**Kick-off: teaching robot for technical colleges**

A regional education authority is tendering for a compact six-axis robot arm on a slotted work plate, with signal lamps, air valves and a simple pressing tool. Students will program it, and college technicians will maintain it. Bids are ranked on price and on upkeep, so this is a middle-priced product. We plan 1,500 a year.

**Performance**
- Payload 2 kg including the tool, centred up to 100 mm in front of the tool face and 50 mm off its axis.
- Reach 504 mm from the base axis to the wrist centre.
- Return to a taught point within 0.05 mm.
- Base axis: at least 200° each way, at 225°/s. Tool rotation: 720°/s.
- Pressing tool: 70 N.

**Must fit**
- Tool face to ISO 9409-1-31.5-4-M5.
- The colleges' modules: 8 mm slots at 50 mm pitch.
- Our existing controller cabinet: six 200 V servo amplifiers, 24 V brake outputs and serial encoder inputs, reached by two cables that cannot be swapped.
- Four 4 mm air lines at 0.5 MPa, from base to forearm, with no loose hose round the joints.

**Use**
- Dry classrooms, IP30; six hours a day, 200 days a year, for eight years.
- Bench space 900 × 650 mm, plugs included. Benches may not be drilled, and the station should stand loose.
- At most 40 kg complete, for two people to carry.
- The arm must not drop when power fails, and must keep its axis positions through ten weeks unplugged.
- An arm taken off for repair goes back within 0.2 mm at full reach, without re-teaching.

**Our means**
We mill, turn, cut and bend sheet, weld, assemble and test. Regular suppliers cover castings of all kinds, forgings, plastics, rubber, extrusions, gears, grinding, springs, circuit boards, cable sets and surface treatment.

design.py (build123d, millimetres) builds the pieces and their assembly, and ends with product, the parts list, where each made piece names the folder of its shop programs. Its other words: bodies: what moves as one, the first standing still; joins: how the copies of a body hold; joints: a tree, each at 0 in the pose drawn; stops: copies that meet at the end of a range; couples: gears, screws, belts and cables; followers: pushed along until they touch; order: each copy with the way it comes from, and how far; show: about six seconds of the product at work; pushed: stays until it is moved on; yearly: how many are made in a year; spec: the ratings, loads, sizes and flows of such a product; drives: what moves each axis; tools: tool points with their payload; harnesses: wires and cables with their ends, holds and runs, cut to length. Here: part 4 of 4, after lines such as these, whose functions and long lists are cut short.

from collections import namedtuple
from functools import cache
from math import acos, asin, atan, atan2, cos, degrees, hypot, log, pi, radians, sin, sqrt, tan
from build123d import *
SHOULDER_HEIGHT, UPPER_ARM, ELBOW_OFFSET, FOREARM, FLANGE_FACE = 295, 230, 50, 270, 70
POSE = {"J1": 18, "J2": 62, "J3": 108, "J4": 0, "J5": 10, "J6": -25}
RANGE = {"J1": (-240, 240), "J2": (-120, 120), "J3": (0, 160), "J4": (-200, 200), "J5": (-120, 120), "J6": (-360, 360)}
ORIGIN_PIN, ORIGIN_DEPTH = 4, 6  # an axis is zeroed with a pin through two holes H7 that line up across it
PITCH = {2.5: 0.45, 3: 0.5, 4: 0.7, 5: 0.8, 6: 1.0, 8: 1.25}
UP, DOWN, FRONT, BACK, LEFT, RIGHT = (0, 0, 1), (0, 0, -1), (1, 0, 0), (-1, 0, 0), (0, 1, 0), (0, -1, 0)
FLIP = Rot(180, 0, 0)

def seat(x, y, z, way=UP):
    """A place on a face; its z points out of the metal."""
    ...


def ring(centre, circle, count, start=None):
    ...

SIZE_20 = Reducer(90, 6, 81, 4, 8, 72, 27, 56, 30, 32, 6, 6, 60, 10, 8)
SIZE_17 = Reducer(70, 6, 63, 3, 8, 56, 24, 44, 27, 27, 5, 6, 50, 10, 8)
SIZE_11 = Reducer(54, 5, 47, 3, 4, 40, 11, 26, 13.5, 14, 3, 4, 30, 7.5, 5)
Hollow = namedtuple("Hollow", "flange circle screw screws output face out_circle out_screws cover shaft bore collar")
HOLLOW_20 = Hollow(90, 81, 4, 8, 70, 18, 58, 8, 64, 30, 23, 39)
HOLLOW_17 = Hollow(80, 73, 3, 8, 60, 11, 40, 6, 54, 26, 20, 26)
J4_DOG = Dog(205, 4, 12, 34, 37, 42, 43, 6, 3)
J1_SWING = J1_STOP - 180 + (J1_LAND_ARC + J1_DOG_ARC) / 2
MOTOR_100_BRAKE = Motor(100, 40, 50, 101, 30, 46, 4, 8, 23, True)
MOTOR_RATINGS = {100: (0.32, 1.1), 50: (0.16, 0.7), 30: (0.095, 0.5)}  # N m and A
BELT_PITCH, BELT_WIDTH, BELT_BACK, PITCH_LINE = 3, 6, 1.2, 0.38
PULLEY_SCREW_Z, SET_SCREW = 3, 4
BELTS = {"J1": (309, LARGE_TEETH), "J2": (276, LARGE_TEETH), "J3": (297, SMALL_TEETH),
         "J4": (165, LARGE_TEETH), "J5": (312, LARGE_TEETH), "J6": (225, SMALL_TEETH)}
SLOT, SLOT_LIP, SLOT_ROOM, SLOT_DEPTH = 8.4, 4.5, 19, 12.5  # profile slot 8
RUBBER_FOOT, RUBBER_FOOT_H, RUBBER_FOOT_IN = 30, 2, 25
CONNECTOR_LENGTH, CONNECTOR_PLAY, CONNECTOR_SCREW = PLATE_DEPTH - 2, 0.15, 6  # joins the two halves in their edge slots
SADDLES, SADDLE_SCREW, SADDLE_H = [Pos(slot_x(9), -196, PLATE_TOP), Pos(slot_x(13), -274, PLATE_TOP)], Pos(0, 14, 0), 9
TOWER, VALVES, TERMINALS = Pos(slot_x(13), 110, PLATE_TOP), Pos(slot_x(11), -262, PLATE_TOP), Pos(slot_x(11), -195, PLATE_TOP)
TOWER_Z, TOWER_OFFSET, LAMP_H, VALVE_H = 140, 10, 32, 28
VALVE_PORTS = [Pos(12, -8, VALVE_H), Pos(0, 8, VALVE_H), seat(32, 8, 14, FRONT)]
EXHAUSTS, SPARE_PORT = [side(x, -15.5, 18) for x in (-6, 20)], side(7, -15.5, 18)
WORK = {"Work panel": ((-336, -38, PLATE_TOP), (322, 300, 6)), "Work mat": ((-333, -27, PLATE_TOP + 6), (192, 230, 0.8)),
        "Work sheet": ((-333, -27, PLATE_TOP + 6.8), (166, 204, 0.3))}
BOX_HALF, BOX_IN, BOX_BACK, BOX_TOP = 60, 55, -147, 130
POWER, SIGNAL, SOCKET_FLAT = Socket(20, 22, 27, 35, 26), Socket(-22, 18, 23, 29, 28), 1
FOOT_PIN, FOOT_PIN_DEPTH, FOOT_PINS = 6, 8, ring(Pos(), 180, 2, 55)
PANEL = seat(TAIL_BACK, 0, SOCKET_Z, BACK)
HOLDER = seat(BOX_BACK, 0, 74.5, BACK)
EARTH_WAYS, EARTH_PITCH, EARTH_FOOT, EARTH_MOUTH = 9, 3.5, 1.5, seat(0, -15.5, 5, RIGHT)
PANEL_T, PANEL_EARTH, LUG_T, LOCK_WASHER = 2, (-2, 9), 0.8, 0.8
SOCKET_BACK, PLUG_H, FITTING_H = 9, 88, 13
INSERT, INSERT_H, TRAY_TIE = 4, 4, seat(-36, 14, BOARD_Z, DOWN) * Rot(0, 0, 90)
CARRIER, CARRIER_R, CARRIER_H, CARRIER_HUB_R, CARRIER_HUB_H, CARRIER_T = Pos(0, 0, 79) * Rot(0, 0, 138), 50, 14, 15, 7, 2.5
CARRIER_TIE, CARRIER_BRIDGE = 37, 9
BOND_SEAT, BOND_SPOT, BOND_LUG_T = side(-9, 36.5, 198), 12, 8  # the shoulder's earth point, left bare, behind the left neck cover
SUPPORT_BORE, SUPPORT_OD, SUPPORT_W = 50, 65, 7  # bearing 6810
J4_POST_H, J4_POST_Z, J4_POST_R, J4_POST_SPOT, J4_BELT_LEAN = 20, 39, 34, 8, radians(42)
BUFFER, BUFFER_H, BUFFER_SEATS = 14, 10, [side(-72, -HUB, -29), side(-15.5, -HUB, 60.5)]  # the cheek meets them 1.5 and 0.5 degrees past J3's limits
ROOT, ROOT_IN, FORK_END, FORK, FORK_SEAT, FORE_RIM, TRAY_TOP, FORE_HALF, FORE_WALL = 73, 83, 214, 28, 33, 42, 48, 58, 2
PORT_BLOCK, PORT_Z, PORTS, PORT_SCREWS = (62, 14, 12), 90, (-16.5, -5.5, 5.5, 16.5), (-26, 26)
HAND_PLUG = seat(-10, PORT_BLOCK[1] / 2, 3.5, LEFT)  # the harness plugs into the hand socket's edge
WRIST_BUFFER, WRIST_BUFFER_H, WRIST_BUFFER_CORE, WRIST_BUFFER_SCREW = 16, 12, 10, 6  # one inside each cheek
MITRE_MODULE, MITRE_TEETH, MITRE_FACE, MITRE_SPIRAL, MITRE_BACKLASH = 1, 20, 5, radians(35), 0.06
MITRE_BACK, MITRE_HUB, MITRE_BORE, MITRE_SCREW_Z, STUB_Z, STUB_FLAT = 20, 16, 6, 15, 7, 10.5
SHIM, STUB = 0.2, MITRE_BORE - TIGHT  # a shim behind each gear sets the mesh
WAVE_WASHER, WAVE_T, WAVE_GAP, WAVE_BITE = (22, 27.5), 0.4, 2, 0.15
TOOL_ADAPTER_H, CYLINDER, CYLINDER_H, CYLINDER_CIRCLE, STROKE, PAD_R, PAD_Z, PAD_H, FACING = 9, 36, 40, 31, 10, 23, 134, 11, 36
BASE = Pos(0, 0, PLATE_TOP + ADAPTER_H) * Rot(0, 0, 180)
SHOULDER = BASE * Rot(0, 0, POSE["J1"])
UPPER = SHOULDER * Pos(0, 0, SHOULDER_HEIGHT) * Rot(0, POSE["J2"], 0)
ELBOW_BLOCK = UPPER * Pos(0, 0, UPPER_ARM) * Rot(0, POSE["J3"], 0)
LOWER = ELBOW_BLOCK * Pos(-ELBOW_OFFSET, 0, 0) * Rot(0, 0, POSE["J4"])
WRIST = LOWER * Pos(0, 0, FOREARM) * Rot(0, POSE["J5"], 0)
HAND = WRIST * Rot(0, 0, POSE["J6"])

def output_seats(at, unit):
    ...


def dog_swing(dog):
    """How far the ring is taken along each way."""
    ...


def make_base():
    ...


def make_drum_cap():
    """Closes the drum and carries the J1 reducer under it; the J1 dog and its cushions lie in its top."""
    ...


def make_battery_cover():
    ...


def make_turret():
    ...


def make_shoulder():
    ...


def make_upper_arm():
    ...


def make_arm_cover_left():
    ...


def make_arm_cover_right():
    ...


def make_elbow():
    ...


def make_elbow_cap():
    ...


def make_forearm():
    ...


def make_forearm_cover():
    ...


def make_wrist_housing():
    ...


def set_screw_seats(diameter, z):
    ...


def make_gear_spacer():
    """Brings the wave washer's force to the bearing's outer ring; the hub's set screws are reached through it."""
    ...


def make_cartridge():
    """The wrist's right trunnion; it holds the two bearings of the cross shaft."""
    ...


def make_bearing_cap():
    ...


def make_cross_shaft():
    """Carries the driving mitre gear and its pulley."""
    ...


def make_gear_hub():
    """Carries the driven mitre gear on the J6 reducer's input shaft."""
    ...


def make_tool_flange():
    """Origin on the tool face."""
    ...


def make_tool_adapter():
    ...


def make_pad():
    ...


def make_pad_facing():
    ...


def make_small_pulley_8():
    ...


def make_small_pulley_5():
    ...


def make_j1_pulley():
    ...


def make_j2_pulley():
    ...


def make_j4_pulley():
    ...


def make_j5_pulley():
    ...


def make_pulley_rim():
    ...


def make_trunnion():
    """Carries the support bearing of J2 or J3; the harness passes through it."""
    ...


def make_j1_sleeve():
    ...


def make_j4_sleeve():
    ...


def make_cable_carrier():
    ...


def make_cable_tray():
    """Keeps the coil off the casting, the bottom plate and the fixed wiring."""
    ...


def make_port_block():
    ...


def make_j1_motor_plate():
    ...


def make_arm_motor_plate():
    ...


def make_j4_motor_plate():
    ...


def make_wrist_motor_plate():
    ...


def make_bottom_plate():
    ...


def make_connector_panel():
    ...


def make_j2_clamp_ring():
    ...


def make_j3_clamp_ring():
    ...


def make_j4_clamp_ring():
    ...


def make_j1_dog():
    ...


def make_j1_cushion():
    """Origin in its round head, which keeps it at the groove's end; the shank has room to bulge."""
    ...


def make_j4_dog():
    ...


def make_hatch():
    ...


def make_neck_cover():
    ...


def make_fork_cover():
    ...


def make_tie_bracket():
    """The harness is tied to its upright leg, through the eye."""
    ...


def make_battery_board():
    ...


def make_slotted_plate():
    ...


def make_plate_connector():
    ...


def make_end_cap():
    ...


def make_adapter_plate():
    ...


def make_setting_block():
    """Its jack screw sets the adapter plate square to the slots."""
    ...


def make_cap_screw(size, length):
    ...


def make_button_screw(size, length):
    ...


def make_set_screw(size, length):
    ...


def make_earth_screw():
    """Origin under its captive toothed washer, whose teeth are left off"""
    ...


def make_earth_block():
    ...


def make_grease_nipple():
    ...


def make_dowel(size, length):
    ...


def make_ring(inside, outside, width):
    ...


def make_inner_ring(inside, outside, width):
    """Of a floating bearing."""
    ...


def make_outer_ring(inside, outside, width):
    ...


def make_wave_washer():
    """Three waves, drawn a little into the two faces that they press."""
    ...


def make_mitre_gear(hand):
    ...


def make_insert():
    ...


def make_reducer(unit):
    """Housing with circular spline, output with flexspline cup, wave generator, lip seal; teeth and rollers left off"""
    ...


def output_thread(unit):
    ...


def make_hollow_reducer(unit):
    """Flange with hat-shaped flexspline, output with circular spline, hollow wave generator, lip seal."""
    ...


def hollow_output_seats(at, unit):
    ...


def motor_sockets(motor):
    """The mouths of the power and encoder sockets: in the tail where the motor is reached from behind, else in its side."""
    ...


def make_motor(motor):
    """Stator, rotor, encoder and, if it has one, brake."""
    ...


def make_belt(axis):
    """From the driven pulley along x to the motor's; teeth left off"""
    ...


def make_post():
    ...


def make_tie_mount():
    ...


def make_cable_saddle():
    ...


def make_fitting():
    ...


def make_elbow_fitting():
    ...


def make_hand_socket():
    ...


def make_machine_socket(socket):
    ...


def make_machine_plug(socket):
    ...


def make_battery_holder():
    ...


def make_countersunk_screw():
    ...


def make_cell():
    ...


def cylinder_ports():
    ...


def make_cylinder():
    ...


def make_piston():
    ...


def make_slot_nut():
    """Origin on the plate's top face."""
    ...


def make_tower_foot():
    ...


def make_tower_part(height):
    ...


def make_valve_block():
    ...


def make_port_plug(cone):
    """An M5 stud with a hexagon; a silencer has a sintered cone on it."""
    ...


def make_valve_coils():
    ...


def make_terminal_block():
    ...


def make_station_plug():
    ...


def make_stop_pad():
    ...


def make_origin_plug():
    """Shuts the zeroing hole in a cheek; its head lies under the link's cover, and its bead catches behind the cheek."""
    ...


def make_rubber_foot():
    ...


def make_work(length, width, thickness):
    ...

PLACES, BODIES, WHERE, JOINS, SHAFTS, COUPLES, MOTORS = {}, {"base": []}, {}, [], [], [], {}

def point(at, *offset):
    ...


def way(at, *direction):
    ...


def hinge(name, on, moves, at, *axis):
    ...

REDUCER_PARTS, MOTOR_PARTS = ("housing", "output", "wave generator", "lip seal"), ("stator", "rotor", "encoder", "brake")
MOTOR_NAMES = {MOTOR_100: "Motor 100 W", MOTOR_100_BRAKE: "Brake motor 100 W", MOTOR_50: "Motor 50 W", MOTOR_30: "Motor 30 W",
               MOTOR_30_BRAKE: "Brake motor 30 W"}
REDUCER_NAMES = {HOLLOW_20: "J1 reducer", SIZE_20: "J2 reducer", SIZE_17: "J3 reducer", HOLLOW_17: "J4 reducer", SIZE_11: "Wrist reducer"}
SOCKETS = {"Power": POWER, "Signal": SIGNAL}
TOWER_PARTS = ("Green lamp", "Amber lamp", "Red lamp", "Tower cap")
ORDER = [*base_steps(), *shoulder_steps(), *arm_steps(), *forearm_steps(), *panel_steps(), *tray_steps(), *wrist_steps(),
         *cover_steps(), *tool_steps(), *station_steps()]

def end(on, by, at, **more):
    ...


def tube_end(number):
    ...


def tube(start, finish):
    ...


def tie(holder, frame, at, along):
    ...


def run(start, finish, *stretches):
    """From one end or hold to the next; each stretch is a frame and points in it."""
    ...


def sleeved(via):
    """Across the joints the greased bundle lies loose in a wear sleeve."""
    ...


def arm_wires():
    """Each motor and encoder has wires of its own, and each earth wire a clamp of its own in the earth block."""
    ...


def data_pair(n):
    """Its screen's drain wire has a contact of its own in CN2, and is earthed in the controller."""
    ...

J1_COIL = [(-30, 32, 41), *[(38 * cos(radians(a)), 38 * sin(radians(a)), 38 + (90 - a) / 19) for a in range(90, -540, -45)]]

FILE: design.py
# J4: the elbow cap is the tray. One wide, greased turn slides in it, so that the twist spreads over the whole free length
J4_COIL = [(-30, -26, -44), (-60, -33, -55), (-85, -16, -56), (-86, 12, -57), (-66, 33, -58), (-36, 32, -58), (-12, 16, -52),
           (0, -6, -44), (-10, -28, -42), (-36, -30, -30), (-52, -16, -12)]


def arm_harness():
    ends = {**{name: {"board": "Battery board-1", "ref": ref, "after": "@tray"} for name, ref in (("in", "J3"), ("out", "J2"))},
            "pe": end("Earth block-1", "spring", WHERE["Earth block-1"] * EARTH_MOUTH, pitch=EARTH_PITCH),
            "panel": {"on": "Earth screw-2", "by": "ring M4", "at": point(BASE * PANEL, *PANEL_EARTH), "out": list(UP), "row": way(BASE, *FRONT), "after": "@panel"},
            "bond": {"on": "Earth screw-3", "by": "ring M4", "at": point(SHOULDER * BOND_SEAT), "out": list(UP), "row": way(SHOULDER, *LEFT), "after": "Earth screw-3"},
            "hand": end("Hand socket-1", "JST GH 7", WHERE["Hand socket-1"] * HAND_PLUG)}
    for n, (name, socket) in enumerate(SOCKETS.items(), 1):
        back = WHERE[f"{name} socket-1"] * Pos(0, 0, -SOCKET_BACK) * FLIP
        cavities = ring(back, socket.body - 5, 16) + ring(back, socket.body - 10, socket.contacts - 17) + [back]
        ends[f"cn{n}"] = end(f"{name} socket-1", "ferrule", back, pins={str(k): point(at) for k, at in enumerate(cavities, 1)})
    for n, (motor, parts) in enumerate((MOTORS[axis] for axis in POSE), 1):
        power, signal = (WHERE[parts[0]] * s for s in motor_sockets(motor))
        ends[f"m{n}"] = end(parts[2 if motor is MOTOR_100_BRAKE else 0], f"Micro-Fit 2x{2 + motor.brake}", power, keyed=f"sleeve marked J{n}")
        ends[f"e{n}"] = end(parts[2], "JST GH 6", signal, keyed=f"sleeve marked J{n}")
    for n in range(1, 5):  # fittings 1-4 are inside the base and 5-8 outside, 9-12 inside the forearm and 13-16 outside
        ends[f"a{n}"], ends[f"p{n}"] = tube_end(n), tube_end(n + 8)
    holds = {"rear": {"at": point(BASE, -146, 16, 29), "along": way(BASE, 1, 0.6, 0)},
             "fan": {"at": point(BASE, -100, 29, 33), "along": way(BASE, 1, 0, 0.1)},
             "tray": tie("Tie mount-3", BASE * TRAY_TIE, (0, 0, 9.5), RIGHT) | {"after": "@tray"},
             "base": tie("Tie bracket-1", BASE, (-60, 24, 46), FRONT),
             "carrier": tie("Cable carrier-1", SHOULDER * CARRIER, (CARRIER_TIE, 0, -7), RIGHT),
             "neck": tie("Tie bracket-2", SHOULDER, (3, 0, 206), UP),
             "arm1": tie("Tie mount-1", UPPER, (-22, -68, 56), (-0.2, 0, 1)),
             "arm2": tie("Tie mount-2", UPPER, (-5, -68, 135), (0.2, 0, 1)),
             "elbow": tie("Tie bracket-3", ELBOW_BLOCK, (-11.8, -15, -22.6), (-0.5, 0.1, -0.87)),
             "fore": tie("Tie bracket-4", LOWER, (2, 1, 105), UP)}
    runs = [run("cn1", "rear"), run("cn2", "rear"), run("panel", "rear"), run("rear", "fan", (BASE, (-125, 27, 30))), run("fan", "base"),
            run("fan", "m1", (BASE, (-80, 20, 38), (-74, 6, 47))), run("fan", "e1", (BASE, (-80, 22, 27), (-75, 6, 18))),
            run("fan", "pe", (BASE, (-80, 22, 30), (-70, 0, 28))),
            run("fan", "tray", (BASE, (-80, 26, 27), (-60, 17, 18))),
            run("tray", "in", (BASE, (0, -8, 10), (20, -17, 9))), run("tray", "out", (BASE, (0, 8, 11), (20, 2, 9))),
            *[run(f"a{n}", "base") for n in range(1, 5)],
            sleeved(run("base", "carrier", (BASE, *J1_COIL))),
            sleeved(run("carrier", "neck", (SHOULDER * CARRIER, (30, -14, -8), (15, -15, -8), (3, -5, 0)), (SHOULDER, (0, 0, 100), (0, 0, 168)))),
            run("neck", "bond", (SHOULDER, (0, 8, 226), (-5, 24, 230))),
            sleeved(run("neck", "arm1", (SHOULDER, (0, -2, 245), (0, -14, 280)), (UPPER, (-3, -45, 0), (-12, -65, 26)))),
            run("arm1", "m2", (UPPER, (-14, -69, 76))), run("arm1", "e2", (UPPER, (-14, -70, 88))),
            run("arm1", "m3", (UPPER, (-37, -68, 95))), run("arm1", "e3", (UPPER, (-30, -69, 90), (-35, -70, 118))),
            run("arm1", "arm2", (UPPER, (-20, -70, 92))),
            sleeved(run("arm2", "elbow", (UPPER, (-2, -67, 200)), (ELBOW_BLOCK, (2, -48, 2), (-2, -24, -5)))),
            run("elbow", "m4", (ELBOW_BLOCK, (-45, -26, -30), (-74, -18, -16))), run("elbow", "e4", (ELBOW_BLOCK, (-45, -26, -35), (-73, -16, -36))),
            sleeved(run("elbow", "fore", (ELBOW_BLOCK, *J4_COIL, (-50, 0, 5), (-50, 0, 40), (-50, 0, 78)))),
            *[run("fore", f"p{n}", (LOWER, (0.3 * x, 6, 124), (0.6 * x, 20, 133), (0.9 * x, 34, 126))) for n, x in enumerate(PORTS, 1)],
            run("fore", "hand", (LOWER, (-3, -10, 122), (-8, -27, 120))),
            run("fore", "m5", (LOWER, (-14, 2, 128), (-29, 4, 148))), run("fore", "e5", (LOWER, (-14, -8, 128), (-29, -17, 148))),
            run("fore", "m6", (LOWER, (-18, -3, 126), (-36, -5, 155), (-32, -4, 186))), run("fore", "e6", (LOWER, (-18, 4, 124), (-36, 14, 155), (-32, 14, 186)))]
    return {"name": "Arm", "after": "Hand socket-1", "ends": ends, "holds": holds, "runs": runs, "wires": arm_wires(),
            "cables": [tube(f"a{n}", f"p{n}") for n in range(1, 5)] + [data_pair(n) for n in range(1, 7)]}


def outer_harnesses():
    here = Pos()
    cells = {"name": "Cells", "after": "@flange",
             "ends": {"cells": end("Battery holder-1", "lead", BASE * HOLDER * seat(-20, 15.8, 6, LEFT), pitch=1.5), "board": {"board": "Battery board-1", "ref": "J1"}},
             "holds": {"wall": {"by": "tape", "on": "Base-1", "at": point(BASE, -58, 1.3 - BOX_IN, 16), "along": way(BASE, *FRONT)}},
             "runs": [run("cells", "wall", (BASE, (-151, -24, 42), (-135, -27, 34), (-95, -42, 20))), run("wall", "board", (BASE, (-15, -35, 10), (15, 10, 11)))],
             "wires": [[net, f"cells.{pin}", f"board.{pin}", f"AWG26 {colour}", 0.001] for pin, net, colour in ((1, "CELL1", "red"), (2, "CELL2", "red"), (3, "GND", "black"))]}
    valves = {"name": "Valve air", "ends": {f"{name}{n}": tube_end(first + n) for name, first in (("valve", 16), ("inlet", 4)) for n in (1, 2)},
              "holds": {"saddle": tie("Cable saddle-2", SADDLES[1], (0, 0, SADDLE_H + 3.6), FRONT)},
              "runs": [r for n in (1, 2) for r in (run(f"valve{n}", "saddle", (here, (50, 8 * n - 278, 92))),
                                                   run("saddle", f"inlet{n}", (here, (160, -240, 50), (180, -175, 60), (218, -85, 62 + 10 * n))))],
              "cables": [tube(f"valve{n}", f"inlet{n}") for n in (1, 2)]}
    harnesses = [cells, valves]
    for n, (name, socket) in enumerate(SOCKETS.items(), 1):
        elbow, plug, k = f"Elbow fitting-{n}", WHERE[f"{name} plug-1"], 6 * (n - 1)
        harnesses += [
            {"name": f"Tool air {n}", "ends": {f"port{n}": tube_end(12 + n), "tool": end(elbow, "fitting", WHERE[elbow] * seat(FITTING_H, 0, 8, FRONT))},
             "runs": [run(f"port{n}", "tool", (LOWER, (k - 12, 84, 112), (k + 25, 88, 190), (k + 70, 80, 275), (k + 62, 52, 338 + 3 * k)))], "cables": [tube(f"port{n}", "tool")]},
            {"name": f"{name} cable",
             "ends": {f"plug{n}": end(f"{name} socket-1", "M23", plug * Pos(0, 0, PLUG_H), drawn=f"{name} plug-1",
                                      keyed=f"shell M{socket.shell}, {socket.contacts} contacts"),
                      "cabinet": {"by": "open", "at": [325, plug.position.Y - 20, 4], "out": list(UP)}},
             "runs": [run(f"plug{n}", "cabinet")],
             "cables": [{"kind": f"black {name.lower()} cable", "d": 11, "from": f"plug{n}", "to": "cabinet", "amps": 1.1}]}]
    return harnesses


def station_harnesses():
    """Valves and signal tower are switched from the cabinet under the table, which also gives the air."""
    def lead(name, start, finish, kind, d, *points, runs=None):
        ends = dict((start, finish))
        return {"name": name, "ends": ends, "runs": runs or [run(*ends, (Pos(), *points))],
                "cables": [{"kind": kind, "d": d, "from": start[0], "to": finish[0], **({} if "hose" in kind else {"amps": 0.15})}]}

    def cabinet(x, y):
        return "cabinet", {"by": "open", "at": [x, y, 6], "out": [-0.7, 0, 0.7]}

    plug = end("Terminal block-1", "D-sub 15", WHERE["Station plug-1"] * Pos(0, 0, 34), drawn="Station plug-1")
    return [lead("Station cable", ("station", plug), cabinet(268, -62), "brown control cable", 6, (18, -195, 145), (1, -192, 175), (-35, -182, 194),
                 (-66, -165, 161), (-50, -145, 104), (-7, -125, 68), (80, -98, 48), (180, -88, 48)),
            lead("Valve lead", ("terminal", end("Terminal block-1", "screw", TERMINALS * seat(-28, 10, 26, BACK))),
                 ("coils", end("Valve coils-1", "lead", VALVES * seat(-48, 8, 14, BACK))), "white control cable", 3,
                 runs=[run("terminal", "mount"), run("mount", "coils", (Pos(), (-122, -222, 40)))])
            | {"holds": {"mount": tie("Cable saddle-1", SADDLES[0], (0, 0, SADDLE_H + 1.7), BACK)}},
            lead("Tower lead", ("tower", end("Tower foot-1", "lead", TOWER * seat(6.5, 0, 12, FRONT))), cabinet(268, 50), "grey control cable", 4, (200, 85, 40)),
            lead("Air supply", ("supply", tube_end(19)), cabinet(262, -74), "blue PU hose", 4, (130, -215, 36), (190, -140, 36), (220, -92, 32))]


# Free lengths between ends and holds
CUT = {"rear fan": 55, "fan base": 45, "fan m1": 105, "fan e1": 105, "fan tray": 72, "tray in": 84, "tray out": 78, "a1 base": 75,
       "a2 base": 72, "a3 base": 80, "a4 base": 75, "base carrier": 460, "carrier neck": 185, "neck bond": 70, "neck arm1": 240,
       "arm1 m2": 55, "arm1 e2": 70, "arm1 arm2": 82, "arm2 elbow": 185, "elbow m4": 100, "elbow e4": 95, "elbow fore": 465, "fore p1": 80,
       "fore p2": 80, "fore p3": 80, "fore p4": 80, "fore hand": 70, "fore m5": 80, "fore e5": 85, "fore m6": 125, "fore e6": 125,
       "cn1 rear": 34, "cn2 rear": 57, "panel rear": 55, "cells wall": 125, "wall board": 135, "port1 tool": 428, "plug1 cabinet": 105,
       "port2 tool": 425, "plug2 cabinet": 105, "fan pe": 80, "station cabinet": 600, "tower cabinet": 175, "supply cabinet": 300,
       "valve1 saddle": 125, "valve2 saddle": 135, "saddle inlet1": 310, "saddle inlet2": 315, "terminal mount": 80, "mount coils": 165,
       "arm1 m3": 85, "arm1 e3": 100}
HARNESSES = [arm_harness(), *outer_harnesses(), *station_harnesses()]


# ---------------------------------------------------------------- pieces

IVORY, IVORY_PLASTIC = "#dedccb paint", "#dedccb plastic"
MADE = {
    ("aluminium A356", IVORY): ["Base", "Shoulder", "Upper arm", "Elbow", "Forearm"],
    ("aluminium 6061-T6", IVORY): ["Drum cap", "Turret", "Wrist housing"],
    ("ABS", IVORY_PLASTIC): ["Battery cover", "Arm cover left", "Arm cover right", "Elbow cap", "Forearm cover"],
    ("aluminium 6061-T6", "aluminium"): ["Small pulley 8", "Small pulley 5", "J1 pulley", "J2 pulley", "J4 pulley", "J5 pulley", "Pulley rim",
                                         "Cartridge", "Bearing cap", "Gear spacer", "Port block", "Tool adapter", "Pad", "Adapter plate", "Setting block"],
    ("steel C45", "nickel plated steel"): ["Trunnion", "Tool flange"],
    ("alloy steel 42CrMo4", "steel"): ["Cross shaft", "Gear hub"],
    ("acetal (POM)", "white plastic"): ["J1 sleeve", "J4 sleeve", "Cable tray", "Cable carrier"],
    ("TPU", "#c89030 plastic"): ["J1 cushion"],  # 50 Shore D
    ("steel DC01", "zinc steel"): ["J1 motor plate", "Arm motor plate", "J4 motor plate", "Wrist motor plate", "Bottom plate", "Tie bracket",
                                   "Connector panel"],
    ("structural steel S355", "zinc steel"): ["J1 dog", "J4 dog", "J2 clamp ring", "J3 clamp ring", "J4 clamp ring"],
    ("steel DC01", IVORY): ["Hatch", "Neck cover", "Fork cover"],
    ("aluminium 6063-T6", "aluminium"): ["Slotted plate", "Plate connector"],
    ("ABS", "black plastic"): ["End cap"],
    ("rubber NBR", "black rubber"): ["Pad facing"],
    ("FR4", "green plastic"): ["Battery board"],
}


def thread(at, size, length, male=False, pitch=None):
    return {"male": male, "d": size, "pitch": pitch or PITCH[size], "from": point(at), "to": point(at, 0, 0, -length)}


def bought(name, finish, grams, *threads, material="steel"):
    return {"bought": name, "finish": finish, "material": material, "grams": grams, **({"threads": list(threads)} if threads else {})}


def drive_units():
    pieces = {}
    for unit, name, grams in ((HOLLOW_20, "hollow, size 20, 100:1, 40 N m rated, 82 peak", 1380), (SIZE_20, "size 20, 120:1, 40 N m rated, 87 peak", 980),
                              (SIZE_17, "size 17, 100:1, 24 N m rated, 54 peak", 600), (HOLLOW_17, "hollow, size 17, 50:1, 16 N m rated, 34 peak", 850),
                              (SIZE_11, "size 11, 50:1, 5.5 N m mean, 8.3 peak", 190)):
        if isinstance(unit, Hollow):
            holes = [thread(s, 4, 10) for s in hollow_output_seats(Pos(0, 0, unit.face), unit)]
        else:
            holes = [thread(s, unit.out_screw, output_thread(unit)) for s in output_seats(Pos(0, 0, -unit.face) * FLIP, unit)]
        name = f"strain wave reducer with crossed-roller bearing, greased for life, gap seal at the input, {name}"
        output = 0.43 if isinstance(unit, Hollow) else 0.14 if unit is SIZE_11 else 0.23
        parts = (bought(name, "steel", round((0.87 - output) * grams)), bought(name, "blackened steel", round(output * grams), *holes),
                 bought(name, "steel", round(0.12 * grams)), bought(name, "black rubber", 2, material="rubber NBR"))
        pieces |= {f"{REDUCER_NAMES[unit]} {part}": piece for part, piece in zip(REDUCER_PARTS, parts)}
    for motor, label in MOTOR_NAMES.items():
        torque, amps = MOTOR_RATINGS[motor.watts]
        grams = {100: (270, 90, 40, 220), 50: (150, 50, 20, 95), 30: (110, 35, 20, 95)}[motor.watts]
        name = f"AC servo motor 200 V {motor.watts} W {torque} N m {amps} A 6000 rpm with 17-bit absolute encoder" + " and 24 V spring brake" * motor.brake
        holes = [thread(s, motor.screw, 8) for s in ring(Pos(), motor.circle, 4)]
        parts = (bought(name, "black paint", grams[0], *holes), bought(name, "steel", grams[1]),
                 bought(name, "#a02820 plastic", grams[2], material="PBT-GF30"), bought(name, "dark grey paint", grams[3]))
        pieces |= {f"{label} {part}": piece for part, piece in zip(MOTOR_PARTS[:3 + motor.brake], parts)}
    return pieces


def machine_connector(name, rating, fixed, free, socket_grams, plug_grams):
    socket = SOCKETS[name]
    size, coupling = f"shell M{socket.shell}, {socket.contacts} crimp", Pos(0, 0, 16)
    return {f"{name} socket": bought(f"circular panel receptacle, {size} {fixed}, {rating}, keyed", "zinc steel", socket_grams,
                                     thread(Pos(), socket.body, SOCKET_BACK, True, 1), thread(coupling, socket.shell, 12, True, 1.5)),
            f"{name} socket nut": bought(f"ring nut M{socket.body} x 1", "zinc steel", 5, thread(Pos(0, 0, 4), socket.body, 4, pitch=1)),
            f"{name} plug": bought(f"circular cable plug, {size} {free}, {rating}, keyed", "zinc steel", plug_grams, thread(coupling, socket.shell, 11, pitch=1.5))}


TOWER_NAME = "signal tower 36 mm, three LED tiers, 24 V 3 W"
VALVE_NAME = "valve block, two 3/2 solenoid valves 24 V 1 W, M5"
BUFFER_NAME = f"stop buffer {BUFFER} x {BUFFER_H}, urethane on a steel bush for M6"
WRIST_BUFFER_NAME = f"stop buffer {WRIST_BUFFER} x {WRIST_BUFFER_H}, urethane on a steel core tapped M{WRIST_BUFFER_SCREW}"
CYLINDER_NAME = "compact air cylinder, double-acting, bore 16, stroke 10"
PIECES = {
    **{name: {"folder": name.lower().replace(" ", "_"), "material": material, "finish": finish} for (material, finish), names in MADE.items() for name in names},
    **drive_units(),
    **{f"{axis} belt": bought(f"timing belt {length}-3GT-{BELT_WIDTH}", "black rubber", round(length / 60), material="rubber") for axis, (length, _) in BELTS.items()},
    **{name: {"bought": ("ISO4762 " if name.startswith("Cap") else "ISO7380 ") + name.split()[-1], "finish": "blackened steel" if "M6" in name else "zinc steel"}
       for name in PLACES if name.startswith(("Cap screw", "Button screw"))},
    **{name: {"bought": "ISO2338 " + name.split()[-1]} for name in PLACES if name.startswith("Dowel")},
    **{f"Bearing {number} {half} ring": {"bought": f"BEARING {number}"} for number in (695, 6804, 6902) for half in ("inner", "outer")},
    **{f"Bearing 6810 {half} ring": bought("ball bearing 6810-2RS 50 x 65 x 7", "steel", grams) for half, grams in (("inner", 18), ("outer", 34))},
    "Earth screw": bought("button head screw M4 x 8 with captive toothed washer", "zinc steel", 1.5, thread(Pos(), 4, 8 - LOCK_WASHER, True)),
    "Earth block": bought(f"earth terminal block, {EARTH_WAYS} spring clamps 0.14 to 1 mm2, bonded through its foot", "brass", 16, material="brass"),
    "Connector screw": {"bought": f"ISO4026 M6x{CONNECTOR_SCREW}"},
    "Rubber foot": {"bought": f"FOOT {RUBBER_FOOT}x{RUBBER_FOOT_H}"},
    "Grease nipple": bought("flush grease nipple DIN 3405 M6", "zinc steel", 2, thread(Pos(), 6, 6, True)),
    "Gear shim": bought("shim ring 6 x 12, chosen from 0.1 to 0.3 thick", "steel", 0.1),
    **{name: bought(f"spiral mitre gear, module {MITRE_MODULE}, {MITRE_TEETH} teeth, {hand} hand, bore {MITRE_BORE} H7, teeth hardened and ground, 0.9 N m", "steel", 19,
                    *[thread(s, 3, (MITRE_HUB - MITRE_BORE) / 2) for s in set_screw_seats(MITRE_HUB, MITRE_SCREW_Z)])
       for name, hand in (("Mitre gear", "right"), ("Mitre pinion", "left"))},
    "Wave washer": bought(f"wave washer for a 28 mm bearing bore, 3.3 high when free, 90 N at {WAVE_GAP}", "steel", 0.7, material="spring steel") | {"flexible": True},
    "Plug screw": {"bought": "ISO4026 M4x5"},
    "Insert": {"bought": f"INSERT M3x{INSERT_H}"},
    "Shaft shim": bought("shim ring 5 x 7, chosen from 0.1 to 0.3 thick", "steel", 0.03),
    "Buffer": bought(BUFFER_NAME, "black rubber", 1, material="TPU"),
    "Buffer bush": bought(BUFFER_NAME, "zinc steel", 4),
    "Wrist buffer": bought(WRIST_BUFFER_NAME, "black rubber", 2, material="TPU"),
    "Wrist buffer core": bought(WRIST_BUFFER_NAME, "zinc steel", 5, thread(FLIP, WRIST_BUFFER_SCREW, WRIST_BUFFER_H)),
    "Jack screw": bought("socket cap screw M6 x 50, threaded to the head, with locking patch", "steel", 11, thread(Pos(), 6, 50, True)),
    "Set screw": {"bought": f"ISO4026 M3x{SET_SCREW}"},
    "Countersunk screw": {"bought": "ISO10642 M3x8"},
    "Tapping screw": {"bought": "TAPPING 4.2x13", "finish": "blackened steel"},
    "Motor post": bought(f"hexagon spacer M3 x {J4_POST_H}, male-female", "zinc steel", 4, thread(Pos(), 3, 6, True), thread(Pos(0, 0, J4_POST_H), 3, 8)),
    "Stop pad": bought("urethane stop pad 12 x 6 on an M4 steel stud", "black rubber", 2, thread(Pos(), 4, 5, True)),
    "Tie mount": bought("cable tie saddle mount, M3", "white plastic", 1, material="PA6"),
    "Origin plug": bought(f"soft snap-in plug for a {ORIGIN_PIN} mm hole in a {FORK_SEAT + 1 - FORK} mm wall, head 6 x 3", "black rubber", 0.2, material="TPU"),
    "Cable saddle": bought("cable tie saddle mount, M6", "white plastic", 2, material="PA6"),
    "Air fitting": bought("push-in fitting, 4 mm tube, M5 with thread sealant, hexagon socket", "dark grey plastic", 3, thread(Pos(), 5, 3.5, True), material="brass"),
    "Elbow fitting": bought("push-in swivel elbow, 4 mm tube, M5", "black plastic", 4, thread(Pos(), 5, 3.5, True), material="brass"),
    "Hand socket": bought("panel socket for hand signals, 6-way, 24 V 1 A", "black plastic", 9, material="PBT-GF30"),
    **machine_connector("Power", "400 V 5 A, earth leading", "pins", "sockets", 45, 150),
    **machine_connector("Signal", "60 V 2 A, screened", "sockets", "pins", 32, 105),
    "Battery holder": bought("battery holder for two AA cells, with a plus lead for each and a common minus", "black plastic", 9, material="PP"),
    "Lithium cell": bought("lithium cell ER6 (AA) 3.6 V 2 Ah", "#7a3f9c plastic", 17),
    "Cylinder": bought(CYLINDER_NAME, "aluminium", 110, *[thread(s, 5, 4) for s in cylinder_ports()], material="aluminium"),
    "Piston": bought(CYLINDER_NAME, "steel", 25, thread(Pos(0, 0, PAD_Z - FLANGE_FACE - TOOL_ADAPTER_H + 10), 6, 10, True)),
    "Slot nut": bought("T-slot nut, slot 8, M6", "zinc steel", 18, thread(Pos(0, 0, -1), 6, SLOT_LIP + 5)),
    "Tower foot": bought(TOWER_NAME, "black plastic", 90, material="aluminium"),
    **{name: bought(TOWER_NAME, f"{colour} plastic", 20, material="PC") for name, colour in zip(TOWER_PARTS, ("#0f5a28", "#c8500a", "#a01010", "black"))},
    "Valve block": bought(VALVE_NAME, "aluminium", 110, *[thread(s, 5, 4) for s in (*VALVE_PORTS, *EXHAUSTS, SPARE_PORT)], material="aluminium"),
    "Silencer": bought("sintered silencer M5", "nickel plated steel", 3, thread(Pos(), 5, 3.5, True), material="brass"),
    "Blanking plug": bought("blanking plug M5 with hexagon head", "black plastic", 0.5, thread(Pos(), 5, 3.5, True), material="PA6"),
    "Valve coils": bought(VALVE_NAME, "black plastic", 60, material="PA6"),
    "Terminal block": bought("I/O terminal block 24 V with D-sub socket", "#3f8a50 plastic", 110, material="PA6"),
    "Station plug": bought("D-sub plug, 15-way, with hood", "dark grey plastic", 20, material="ABS"),
    "Work panel": bought("glass work panel 322 x 300 x 6", "#20241f plastic", 1450, material="glass") | {"prop": True},
    "Work mat": bought("work mat 192 x 230", "#c8b020 plastic", 40, material="PVC") | {"prop": True},
    "Work sheet": bought("card 166 x 204", "#b4c0d8 plastic", 8, material="card") | {"prop": True},
}


def placed(name, piece):
    return [at * piece for at in PLACES[name]]


if __name__ == "__main__":
    reducers = {name: (make_hollow_reducer if isinstance(unit, Hollow) else make_reducer)(unit) for unit, name in REDUCER_NAMES.items()}
    motors = {name: make_motor(motor) for motor, name in MOTOR_NAMES.items()}
    assembly = Compound(children=[
        *placed("Base", make_base()),  # Base
        *placed("Shoulder", make_shoulder()),  # Shoulder
        *placed("Upper arm", make_upper_arm()),  # Upper arm
        *placed("Elbow", make_elbow()),  # Elbow
        *placed("Forearm", make_forearm()),  # Forearm
        *placed("Drum cap", make_drum_cap()),  # Drum cap
        *placed("Turret", make_turret()),  # Turret
        *placed("Wrist housing", make_wrist_housing()),  # Wrist housing
        *placed("Battery cover", make_battery_cover()),  # Battery cover
        *placed("Arm cover left", make_arm_cover_left()),  # Arm cover left
        *placed("Arm cover right", make_arm_cover_right()),  # Arm cover right
        *placed("Elbow cap", make_elbow_cap()),  # Elbow cap
        *placed("Forearm cover", make_forearm_cover()),  # Forearm cover
        *placed("Small pulley 8", make_small_pulley_8()),  # Small pulley 8
        *placed("Small pulley 5", make_small_pulley_5()),  # Small pulley 5
        *placed("J1 pulley", make_j1_pulley()),  # J1 pulley
        *placed("J2 pulley", make_j2_pulley()),  # J2 pulley
        *placed("J4 pulley", make_j4_pulley()),  # J4 pulley
        *placed("J5 pulley", make_j5_pulley()),  # J5 pulley
        *placed("Pulley rim", make_pulley_rim()),  # Pulley rim
        *placed("Cartridge", make_cartridge()),  # Cartridge
        *placed("Bearing cap", make_bearing_cap()),  # Bearing cap
        *placed("Port block", make_port_block()),  # Port block
        *placed("Tool adapter", make_tool_adapter()),  # Tool adapter
        *placed("Pad", make_pad()),  # Pad
        *placed("Adapter plate", make_adapter_plate()),  # Adapter plate
        *placed("Setting block", make_setting_block()),  # Setting block
        *placed("Trunnion", make_trunnion()),  # Trunnion
        *placed("Tool flange", make_tool_flange()),  # Tool flange
        *placed("Cross shaft", make_cross_shaft()),  # Cross shaft
        *placed("Gear hub", make_gear_hub()),  # Gear hub
        *placed("Cable tray", make_cable_tray()),  # Cable tray
        *placed("Cable carrier", make_cable_carrier()),  # Cable carrier
        *placed("J1 cushion", make_j1_cushion()),  # J1 cushion
        *placed("J1 sleeve", make_j1_sleeve()),  # J1 sleeve
        *placed("J4 sleeve", make_j4_sleeve()),  # J4 sleeve
        *placed("J1 motor plate", make_j1_motor_plate()),  # J1 motor plate
        *placed("Arm motor plate", make_arm_motor_plate()),  # Arm motor plate
        *placed("J4 motor plate", make_j4_motor_plate()),  # J4 motor plate
        *placed("Wrist motor plate", make_wrist_motor_plate()),  # Wrist motor plate
        *placed("Bottom plate", make_bottom_plate()),  # Bottom plate
        *placed("Tie bracket", make_tie_bracket()),  # Tie bracket
        *placed("Connector panel", make_connector_panel()),  # Connector panel
        *placed("Hatch", make_hatch()),  # Hatch
        *placed("Neck cover", make_neck_cover()),  # Neck cover
        *placed("Fork cover", make_fork_cover()),  # Fork cover
        *placed("Slotted plate", make_slotted_plate()),  # Slotted plate
        *placed("Plate connector", make_plate_connector()),  # Plate connector

        *placed("Gear spacer", make_gear_spacer()),  # Gear spacer
        *placed("J1 dog", make_j1_dog()),  # J1 dog
        *placed("J4 dog", make_j4_dog()),  # J4 dog
        *placed("J2 clamp ring", make_j2_clamp_ring()),  # J2 clamp ring
        *placed("J3 clamp ring", make_j3_clamp_ring()),  # J3 clamp ring
        *placed("J4 clamp ring", make_j4_clamp_ring()),  # J4 clamp ring
        *placed("End cap", make_end_cap()),  # End cap
        *placed("Pad facing", make_pad_facing()),  # Pad facing
        *placed("Battery board", make_battery_board()),  # Battery board
        *placed("Air fitting", make_fitting()),  # Air fitting
        *placed("Amber lamp", make_tower_part(LAMP_H)),  # Amber lamp
        *placed("Battery holder", make_battery_holder()),  # Battery holder
        *placed("Bearing 6804 inner ring", make_ring(20, 23.8, 7)),  # Bearing 6804 inner ring
        *placed("Bearing 6804 outer ring", make_ring(23.9, 32, 7)),  # Bearing 6804 outer ring
        *placed("Bearing 6810 inner ring", make_inner_ring(SUPPORT_BORE, 54.5, SUPPORT_W)),  # Bearing 6810 inner ring
        *placed("Bearing 6810 outer ring", make_outer_ring(54.6, SUPPORT_OD, SUPPORT_W)),  # Bearing 6810 outer ring
        *placed("Bearing 6902 inner ring", make_ring(15, 19.2, 7)),  # Bearing 6902 inner ring
        *placed("Bearing 6902 outer ring", make_ring(19.3, 28, 7)),  # Bearing 6902 outer ring
        *placed("Bearing 695 inner ring", make_ring(5, 7.6, 4)),  # Bearing 695 inner ring
        *placed("Bearing 695 outer ring", make_ring(7.7, 13, 4)),  # Bearing 695 outer ring
        *placed("Brake motor 100 W brake", motors["Brake motor 100 W"][3]),  # Brake motor 100 W brake
        *placed("Brake motor 100 W encoder", motors["Brake motor 100 W"][2]),  # Brake motor 100 W encoder
        *placed("Brake motor 100 W rotor", motors["Brake motor 100 W"][1]),  # Brake motor 100 W rotor
        *placed("Brake motor 100 W stator", motors["Brake motor 100 W"][0]),  # Brake motor 100 W stator
        *placed("Brake motor 30 W brake", motors["Brake motor 30 W"][3]),  # Brake motor 30 W brake
        *placed("Brake motor 30 W encoder", motors["Brake motor 30 W"][2]),  # Brake motor 30 W encoder
        *placed("Brake motor 30 W rotor", motors["Brake motor 30 W"][1]),  # Brake motor 30 W rotor
        *placed("Brake motor 30 W stator", motors["Brake motor 30 W"][0]),  # Brake motor 30 W stator
        *placed("Cable saddle", make_cable_saddle()),  # Cable saddle
        *placed("Cylinder", make_cylinder()),  # Cylinder
        *placed("Dowel 3x8", make_dowel(3, 8)),  # Dowel 3x8
        *placed("Dowel 4x12", make_dowel(4, 12)),  # Dowel 4x12
        *placed("Dowel 5x12", make_dowel(5, 12)),  # Dowel 5x12
        *placed("Dowel 6x16", make_dowel(FOOT_PIN, 16)),  # Dowel 6x16
        *placed("Elbow fitting", make_elbow_fitting()),  # Elbow fitting
        *placed("Green lamp", make_tower_part(LAMP_H)),  # Green lamp
        *placed("Hand socket", make_hand_socket()),  # Hand socket
        *placed("J1 belt", make_belt("J1")),  # J1 belt
        *placed("J1 reducer housing", reducers["J1 reducer"][0]),  # J1 reducer housing
        *placed("J1 reducer lip seal", reducers["J1 reducer"][3]),  # J1 reducer lip seal
        *placed("J1 reducer output", reducers["J1 reducer"][1]),  # J1 reducer output
        *placed("J1 reducer wave generator", reducers["J1 reducer"][2]),  # J1 reducer wave generator
        *placed("J2 belt", make_belt("J2")),  # J2 belt
        *placed("J2 reducer housing", reducers["J2 reducer"][0]),  # J2 reducer housing
        *placed("J2 reducer lip seal", reducers["J2 reducer"][3]),  # J2 reducer lip seal
        *placed("J2 reducer output", reducers["J2 reducer"][1]),  # J2 reducer output
        *placed("J2 reducer wave generator", reducers["J2 reducer"][2]),  # J2 reducer wave generator
        *placed("J3 belt", make_belt("J3")),  # J3 belt
        *placed("J3 reducer housing", reducers["J3 reducer"][0]),  # J3 reducer housing
        *placed("J3 reducer lip seal", reducers["J3 reducer"][3]),  # J3 reducer lip seal
        *placed("J3 reducer output", reducers["J3 reducer"][1]),  # J3 reducer output
        *placed("J3 reducer wave generator", reducers["J3 reducer"][2]),  # J3 reducer wave generator
        *placed("J4 belt", make_belt("J4")),  # J4 belt
        *placed("J4 reducer housing", reducers["J4 reducer"][0]),  # J4 reducer housing
        *placed("J4 reducer lip seal", reducers["J4 reducer"][3]),  # J4 reducer lip seal
        *placed("J4 reducer output", reducers["J4 reducer"][1]),  # J4 reducer output
        *placed("J4 reducer wave generator", reducers["J4 reducer"][2]),  # J4 reducer wave generator
        *placed("J5 belt", make_belt("J5")),  # J5 belt
        *placed("J6 belt", make_belt("J6")),  # J6 belt
        *placed("Lithium cell", make_cell()),  # Lithium cell
        *placed("Power plug", make_machine_plug(POWER)),  # Power plug
        *placed("Power socket", make_machine_socket(POWER)),  # Power socket
        *placed("Power socket nut", make_ring(POWER.body, POWER.body + 4, 4)),  # Power socket nut
        *placed("Signal plug", make_machine_plug(SIGNAL)),  # Signal plug
        *placed("Signal socket", make_machine_socket(SIGNAL)),  # Signal socket
        *placed("Signal socket nut", make_ring(SIGNAL.body, SIGNAL.body + 4, 4)),  # Signal socket nut
        *placed("Motor 100 W encoder", motors["Motor 100 W"][2]),  # Motor 100 W encoder
        *placed("Motor 100 W rotor", motors["Motor 100 W"][1]),  # Motor 100 W rotor
        *placed("Motor 100 W stator", motors["Motor 100 W"][0]),  # Motor 100 W stator
        *placed("Motor 30 W encoder", motors["Motor 30 W"][2]),  # Motor 30 W encoder
        *placed("Motor 30 W rotor", motors["Motor 30 W"][1]),  # Motor 30 W rotor
        *placed("Motor 30 W stator", motors["Motor 30 W"][0]),  # Motor 30 W stator
        *placed("Motor 50 W encoder", motors["Motor 50 W"][2]),  # Motor 50 W encoder
        *placed("Motor 50 W rotor", motors["Motor 50 W"][1]),  # Motor 50 W rotor
        *placed("Motor 50 W stator", motors["Motor 50 W"][0]),  # Motor 50 W stator
        *placed("Motor post", make_post()),  # Motor post
        *placed("Piston", make_piston()),  # Piston
        *placed("Red lamp", make_tower_part(LAMP_H)),  # Red lamp
        *placed("Slot nut", make_slot_nut()),  # Slot nut
        *placed("Rubber foot", make_rubber_foot()),  # Rubber foot
        *placed("Grease nipple", make_grease_nipple()),  # Grease nipple
        *placed("Mitre gear", make_mitre_gear(1)),  # Mitre gear
        *placed("Mitre pinion", make_mitre_gear(-1)),  # Mitre pinion
        *placed("Wave washer", make_wave_washer()),  # Wave washer
        *placed("Insert", make_insert()),  # Insert
        *placed("Gear shim", make_ring(6.1, 12, SHIM)),  # Gear shim
        *placed("Shaft shim", make_ring(5.1, 7, SHIM)),  # Shaft shim
        *placed("Buffer", make_ring(10.5, BUFFER, BUFFER_H)),  # Buffer
        *placed("Buffer bush", make_ring(6.2, 10.5, BUFFER_H)),  # Buffer bush
        *placed("Wrist buffer", make_ring(WRIST_BUFFER_CORE, WRIST_BUFFER, WRIST_BUFFER_H)),  # Wrist buffer
        *placed("Wrist buffer core", make_ring(WRIST_BUFFER_SCREW, WRIST_BUFFER_CORE, WRIST_BUFFER_H)),  # Wrist buffer core
        *placed("Earth block", make_earth_block()),  # Earth block
        *placed("Station plug", make_station_plug()),  # Station plug
        *placed("Stop pad", make_stop_pad()),  # Stop pad
        *placed("Terminal block", make_terminal_block()),  # Terminal block
        *placed("Tie mount", make_tie_mount()),  # Tie mount
        *placed("Tower cap", make_tower_part(14)),  # Tower cap
        *placed("Tower foot", make_tower_foot()),  # Tower foot
        *placed("Valve block", make_valve_block()),  # Valve block
        *placed("Silencer", make_port_plug(9)),  # Silencer
        *placed("Blanking plug", make_port_plug(0)),  # Blanking plug
        *placed("Origin plug", make_origin_plug()),  # Origin plug
        *placed("Valve coils", make_valve_coils()),  # Valve coils
        *placed("Work mat", make_work(*WORK["Work mat"][1])),  # Work mat
        *placed("Work panel", make_work(*WORK["Work panel"][1])),  # Work panel
        *placed("Work sheet", make_work(*WORK["Work sheet"][1])),  # Work sheet
        *placed("Wrist reducer housing", reducers["Wrist reducer"][0]),  # Wrist reducer housing
        *placed("Wrist reducer lip seal", reducers["Wrist reducer"][3]),  # Wrist reducer lip seal
        *placed("Wrist reducer output", reducers["Wrist reducer"][1]),  # Wrist reducer output
        *placed("Wrist reducer wave generator", reducers["Wrist reducer"][2]),  # Wrist reducer wave generator
        *placed("Button screw M3x10", make_button_screw(3, 10)),  # Button screw M3x10
        *placed("Button screw M3x5", make_button_screw(3, 5)),  # Button screw M3x5
        *placed("Button screw M3x6", make_button_screw(3, 6)),  # Button screw M3x6
        *placed("Button screw M3x8", make_button_screw(3, 8)),  # Button screw M3x8
        *placed("Button screw M4x6", make_button_screw(4, 6)),  # Button screw M4x6
        *placed("Button screw M4x8", make_button_screw(4, 8)),  # Button screw M4x8
        *placed("Cap screw M2.5x8", make_cap_screw(2.5, 8)),  # Cap screw M2.5x8
        *placed("Cap screw M3x10", make_cap_screw(3, 10)),  # Cap screw M3x10
        *placed("Cap screw M3x12", make_cap_screw(3, 12)),  # Cap screw M3x12
        *placed("Cap screw M3x25", make_cap_screw(3, 25)),  # Cap screw M3x25
        *placed("Cap screw M3x8", make_cap_screw(3, 8)),  # Cap screw M3x8
        *placed("Cap screw M4x10", make_cap_screw(4, 10)),  # Cap screw M4x10
        *placed("Cap screw M4x12", make_cap_screw(4, 12)),  # Cap screw M4x12
        *placed("Cap screw M4x16", make_cap_screw(4, 16)),  # Cap screw M4x16
        *placed("Cap screw M4x25", make_cap_screw(4, 25)),  # Cap screw M4x25
        *placed("Cap screw M4x40", make_cap_screw(4, 40)),  # Cap screw M4x40
        *placed("Cap screw M5x10", make_cap_screw(5, 10)),  # Cap screw M5x10
        *placed("Cap screw M5x12", make_cap_screw(5, 12)),  # Cap screw M5x12
        *placed("Cap screw M5x16", make_cap_screw(5, 16)),  # Cap screw M5x16
        *placed("Cap screw M6x12", make_cap_screw(6, 12)),  # Cap screw M6x12
        *placed("Cap screw M6x16", make_cap_screw(6, 16)),  # Cap screw M6x16
        *placed("Cap screw M6x20", make_cap_screw(6, 20)),  # Cap screw M6x20
        *placed("Cap screw M8x20", make_cap_screw(8, 20)),  # Cap screw M8x20
        *placed("Countersunk screw", make_countersunk_screw()),  # Countersunk screw
        *placed("Earth screw", make_earth_screw()),  # Earth screw
        *placed("Jack screw", make_cap_screw(6, 50)),  # Jack screw
        *placed("Set screw", make_set_screw(3, SET_SCREW)),  # Set screw
        *placed("Plug screw", make_set_screw(4, 5)),  # Plug screw
        *placed("Connector screw", make_set_screw(6, CONNECTOR_SCREW)),  # Connector screw
        *placed("Tapping screw", make_button_screw(4.2, 13)),  # Tapping screw
    ])

AXES = {"J1": ("base", "shoulder", SHOULDER, *UP), "J2": ("shoulder", "upper arm", UPPER, *LEFT), "J3": ("upper arm", "elbow", ELBOW_BLOCK, *LEFT),
        "J4": ("elbow", "forearm", LOWER * Pos(0, 0, ROOT), *UP), "J5": ("forearm", "wrist", WRIST, *LEFT), "J6": ("wrist", "hand", HAND * Pos(0, 0, 55), *UP)}
# Rated and peak N m, degrees a second: the lesser of the reducer's rating and motor x belt x reducer at 65 to 75%.
# J4: of the 0.24 N m behind the belt, its hollow reducer takes 0.1 to turn at full speed.
RATINGS = {"J1": (33, 82, 225), "J2": (40, 87, 150), "J3": (24, 54, 275), "J4": (5, 15, 412), "J5": (5, 8.3, 450), "J6": (3.1, 8.3, 720)}
J4_PIN = next(pin for pin, host, _ in JOINS if host == "Forearm-1")
# Each dog's link, its swing each way, what pushes it, and what it meets at either end
DOGS = {"J1 dog": ("base", J1_SWING, "Turret-1", ("J1 cushion-1", "J1 cushion-2")),
        "J4 dog": ("elbow", round(dog_swing(J4_DOG), 1), J4_PIN, ("Elbow-1", "Elbow-1"))}

product = {
    "name": "Six-axis tabletop robot arm on a training plate",
    "yearly": 1500,
    "pieces": PIECES,
    "bodies": BODIES,
    "joins": JOINS,
    "joints": [*[hinge(axis, *link) | {"range": [end - POSE[axis] for end in RANGE[axis]]} for axis, link in AXES.items()], *SHAFTS,
               *[hinge(name, on, name, WHERE[f"{name}-1"] * Pos(0, 0, 1)) | {"range": [-swing, swing]} for name, (on, swing, _, _) in DOGS.items()],
               hinge("press", "hand", "pad", HAND * Pos(0, 0, 105)) | {"type": "slide", "range": [-STROKE, 0]}],
    "stops": [{"joint": "press", "at": end, "between": ["Piston-1", "Cylinder-1"]} for end in (-STROKE, 0)]
    + [{"joint": name, "at": s * swing, "between": [f"{name}-1", met]} for name, (_, swing, _, ends) in DOGS.items() for s, met in zip((-1, 1), ends)],
    "followers": [{"joint": name, "between": [f"{name}-1", pusher], "pushed": True} for name, (_, _, pusher, _) in DOGS.items()],
    "couples": COUPLES,
    "drives": [*[{"joint": axis, "by": MOTORS[axis][1][:2], "rated": rated, "peak": peak, "speed": speed, "brake": MOTORS[axis][0].brake,
                  **({"with": "J5"} if axis == "J6" else {})} for axis, (rated, peak, speed) in RATINGS.items()],
               {"joint": "press", "by": ["Cylinder-1", "Piston-1"], "rated": 70, "peak": 75, "speed": 200}],
    "tools": [{"on": "Tool flange-1", "at": point(HAND, 0, 0, FLANGE_FACE), "payload_kg": 2}],
    "harnesses": HARNESSES,
    "order": ORDER,
    "show": [{"move": {"press": -STROKE, "J2": -30, "J3": -5, "J5": 35}, "seconds": 1},
             {"move": {"J1": -100, "J2": -55, "J3": -35, "J4": 90, "J5": 60, "J6": 120}, "seconds": 1.4},
             {"move": {"J1": 50, "J2": -30, "J3": -60, "J4": -110, "J5": -70, "J6": -120}, "seconds": 1.6},
             {"move": {"J1": -24, "J2": -20, "J3": 0, "J4": 0, "J5": 20, "J6": 0}, "seconds": 1.2},
             {"move": {"J2": 0, "J5": 0}, "seconds": 0.6},
             {"move": {"press": 0}, "seconds": 0.3},
             {"move": {"J1": 0}, "seconds": 0.8}],
    "spec": {"grams": 36000, "volts": 200, "ip": 30, "mates": [["Tool flange-1", "PCD 31.5"]],
             "flows": [{"of": "air", "bar": 5, "in": point(WHERE[f"Air fitting-{n}"], 0, 0, 2), "out": point(WHERE[f"Air fitting-{n + 4}"], 0, 0, 2), "bore": 2}
                       for n in (9, 10)]},
}
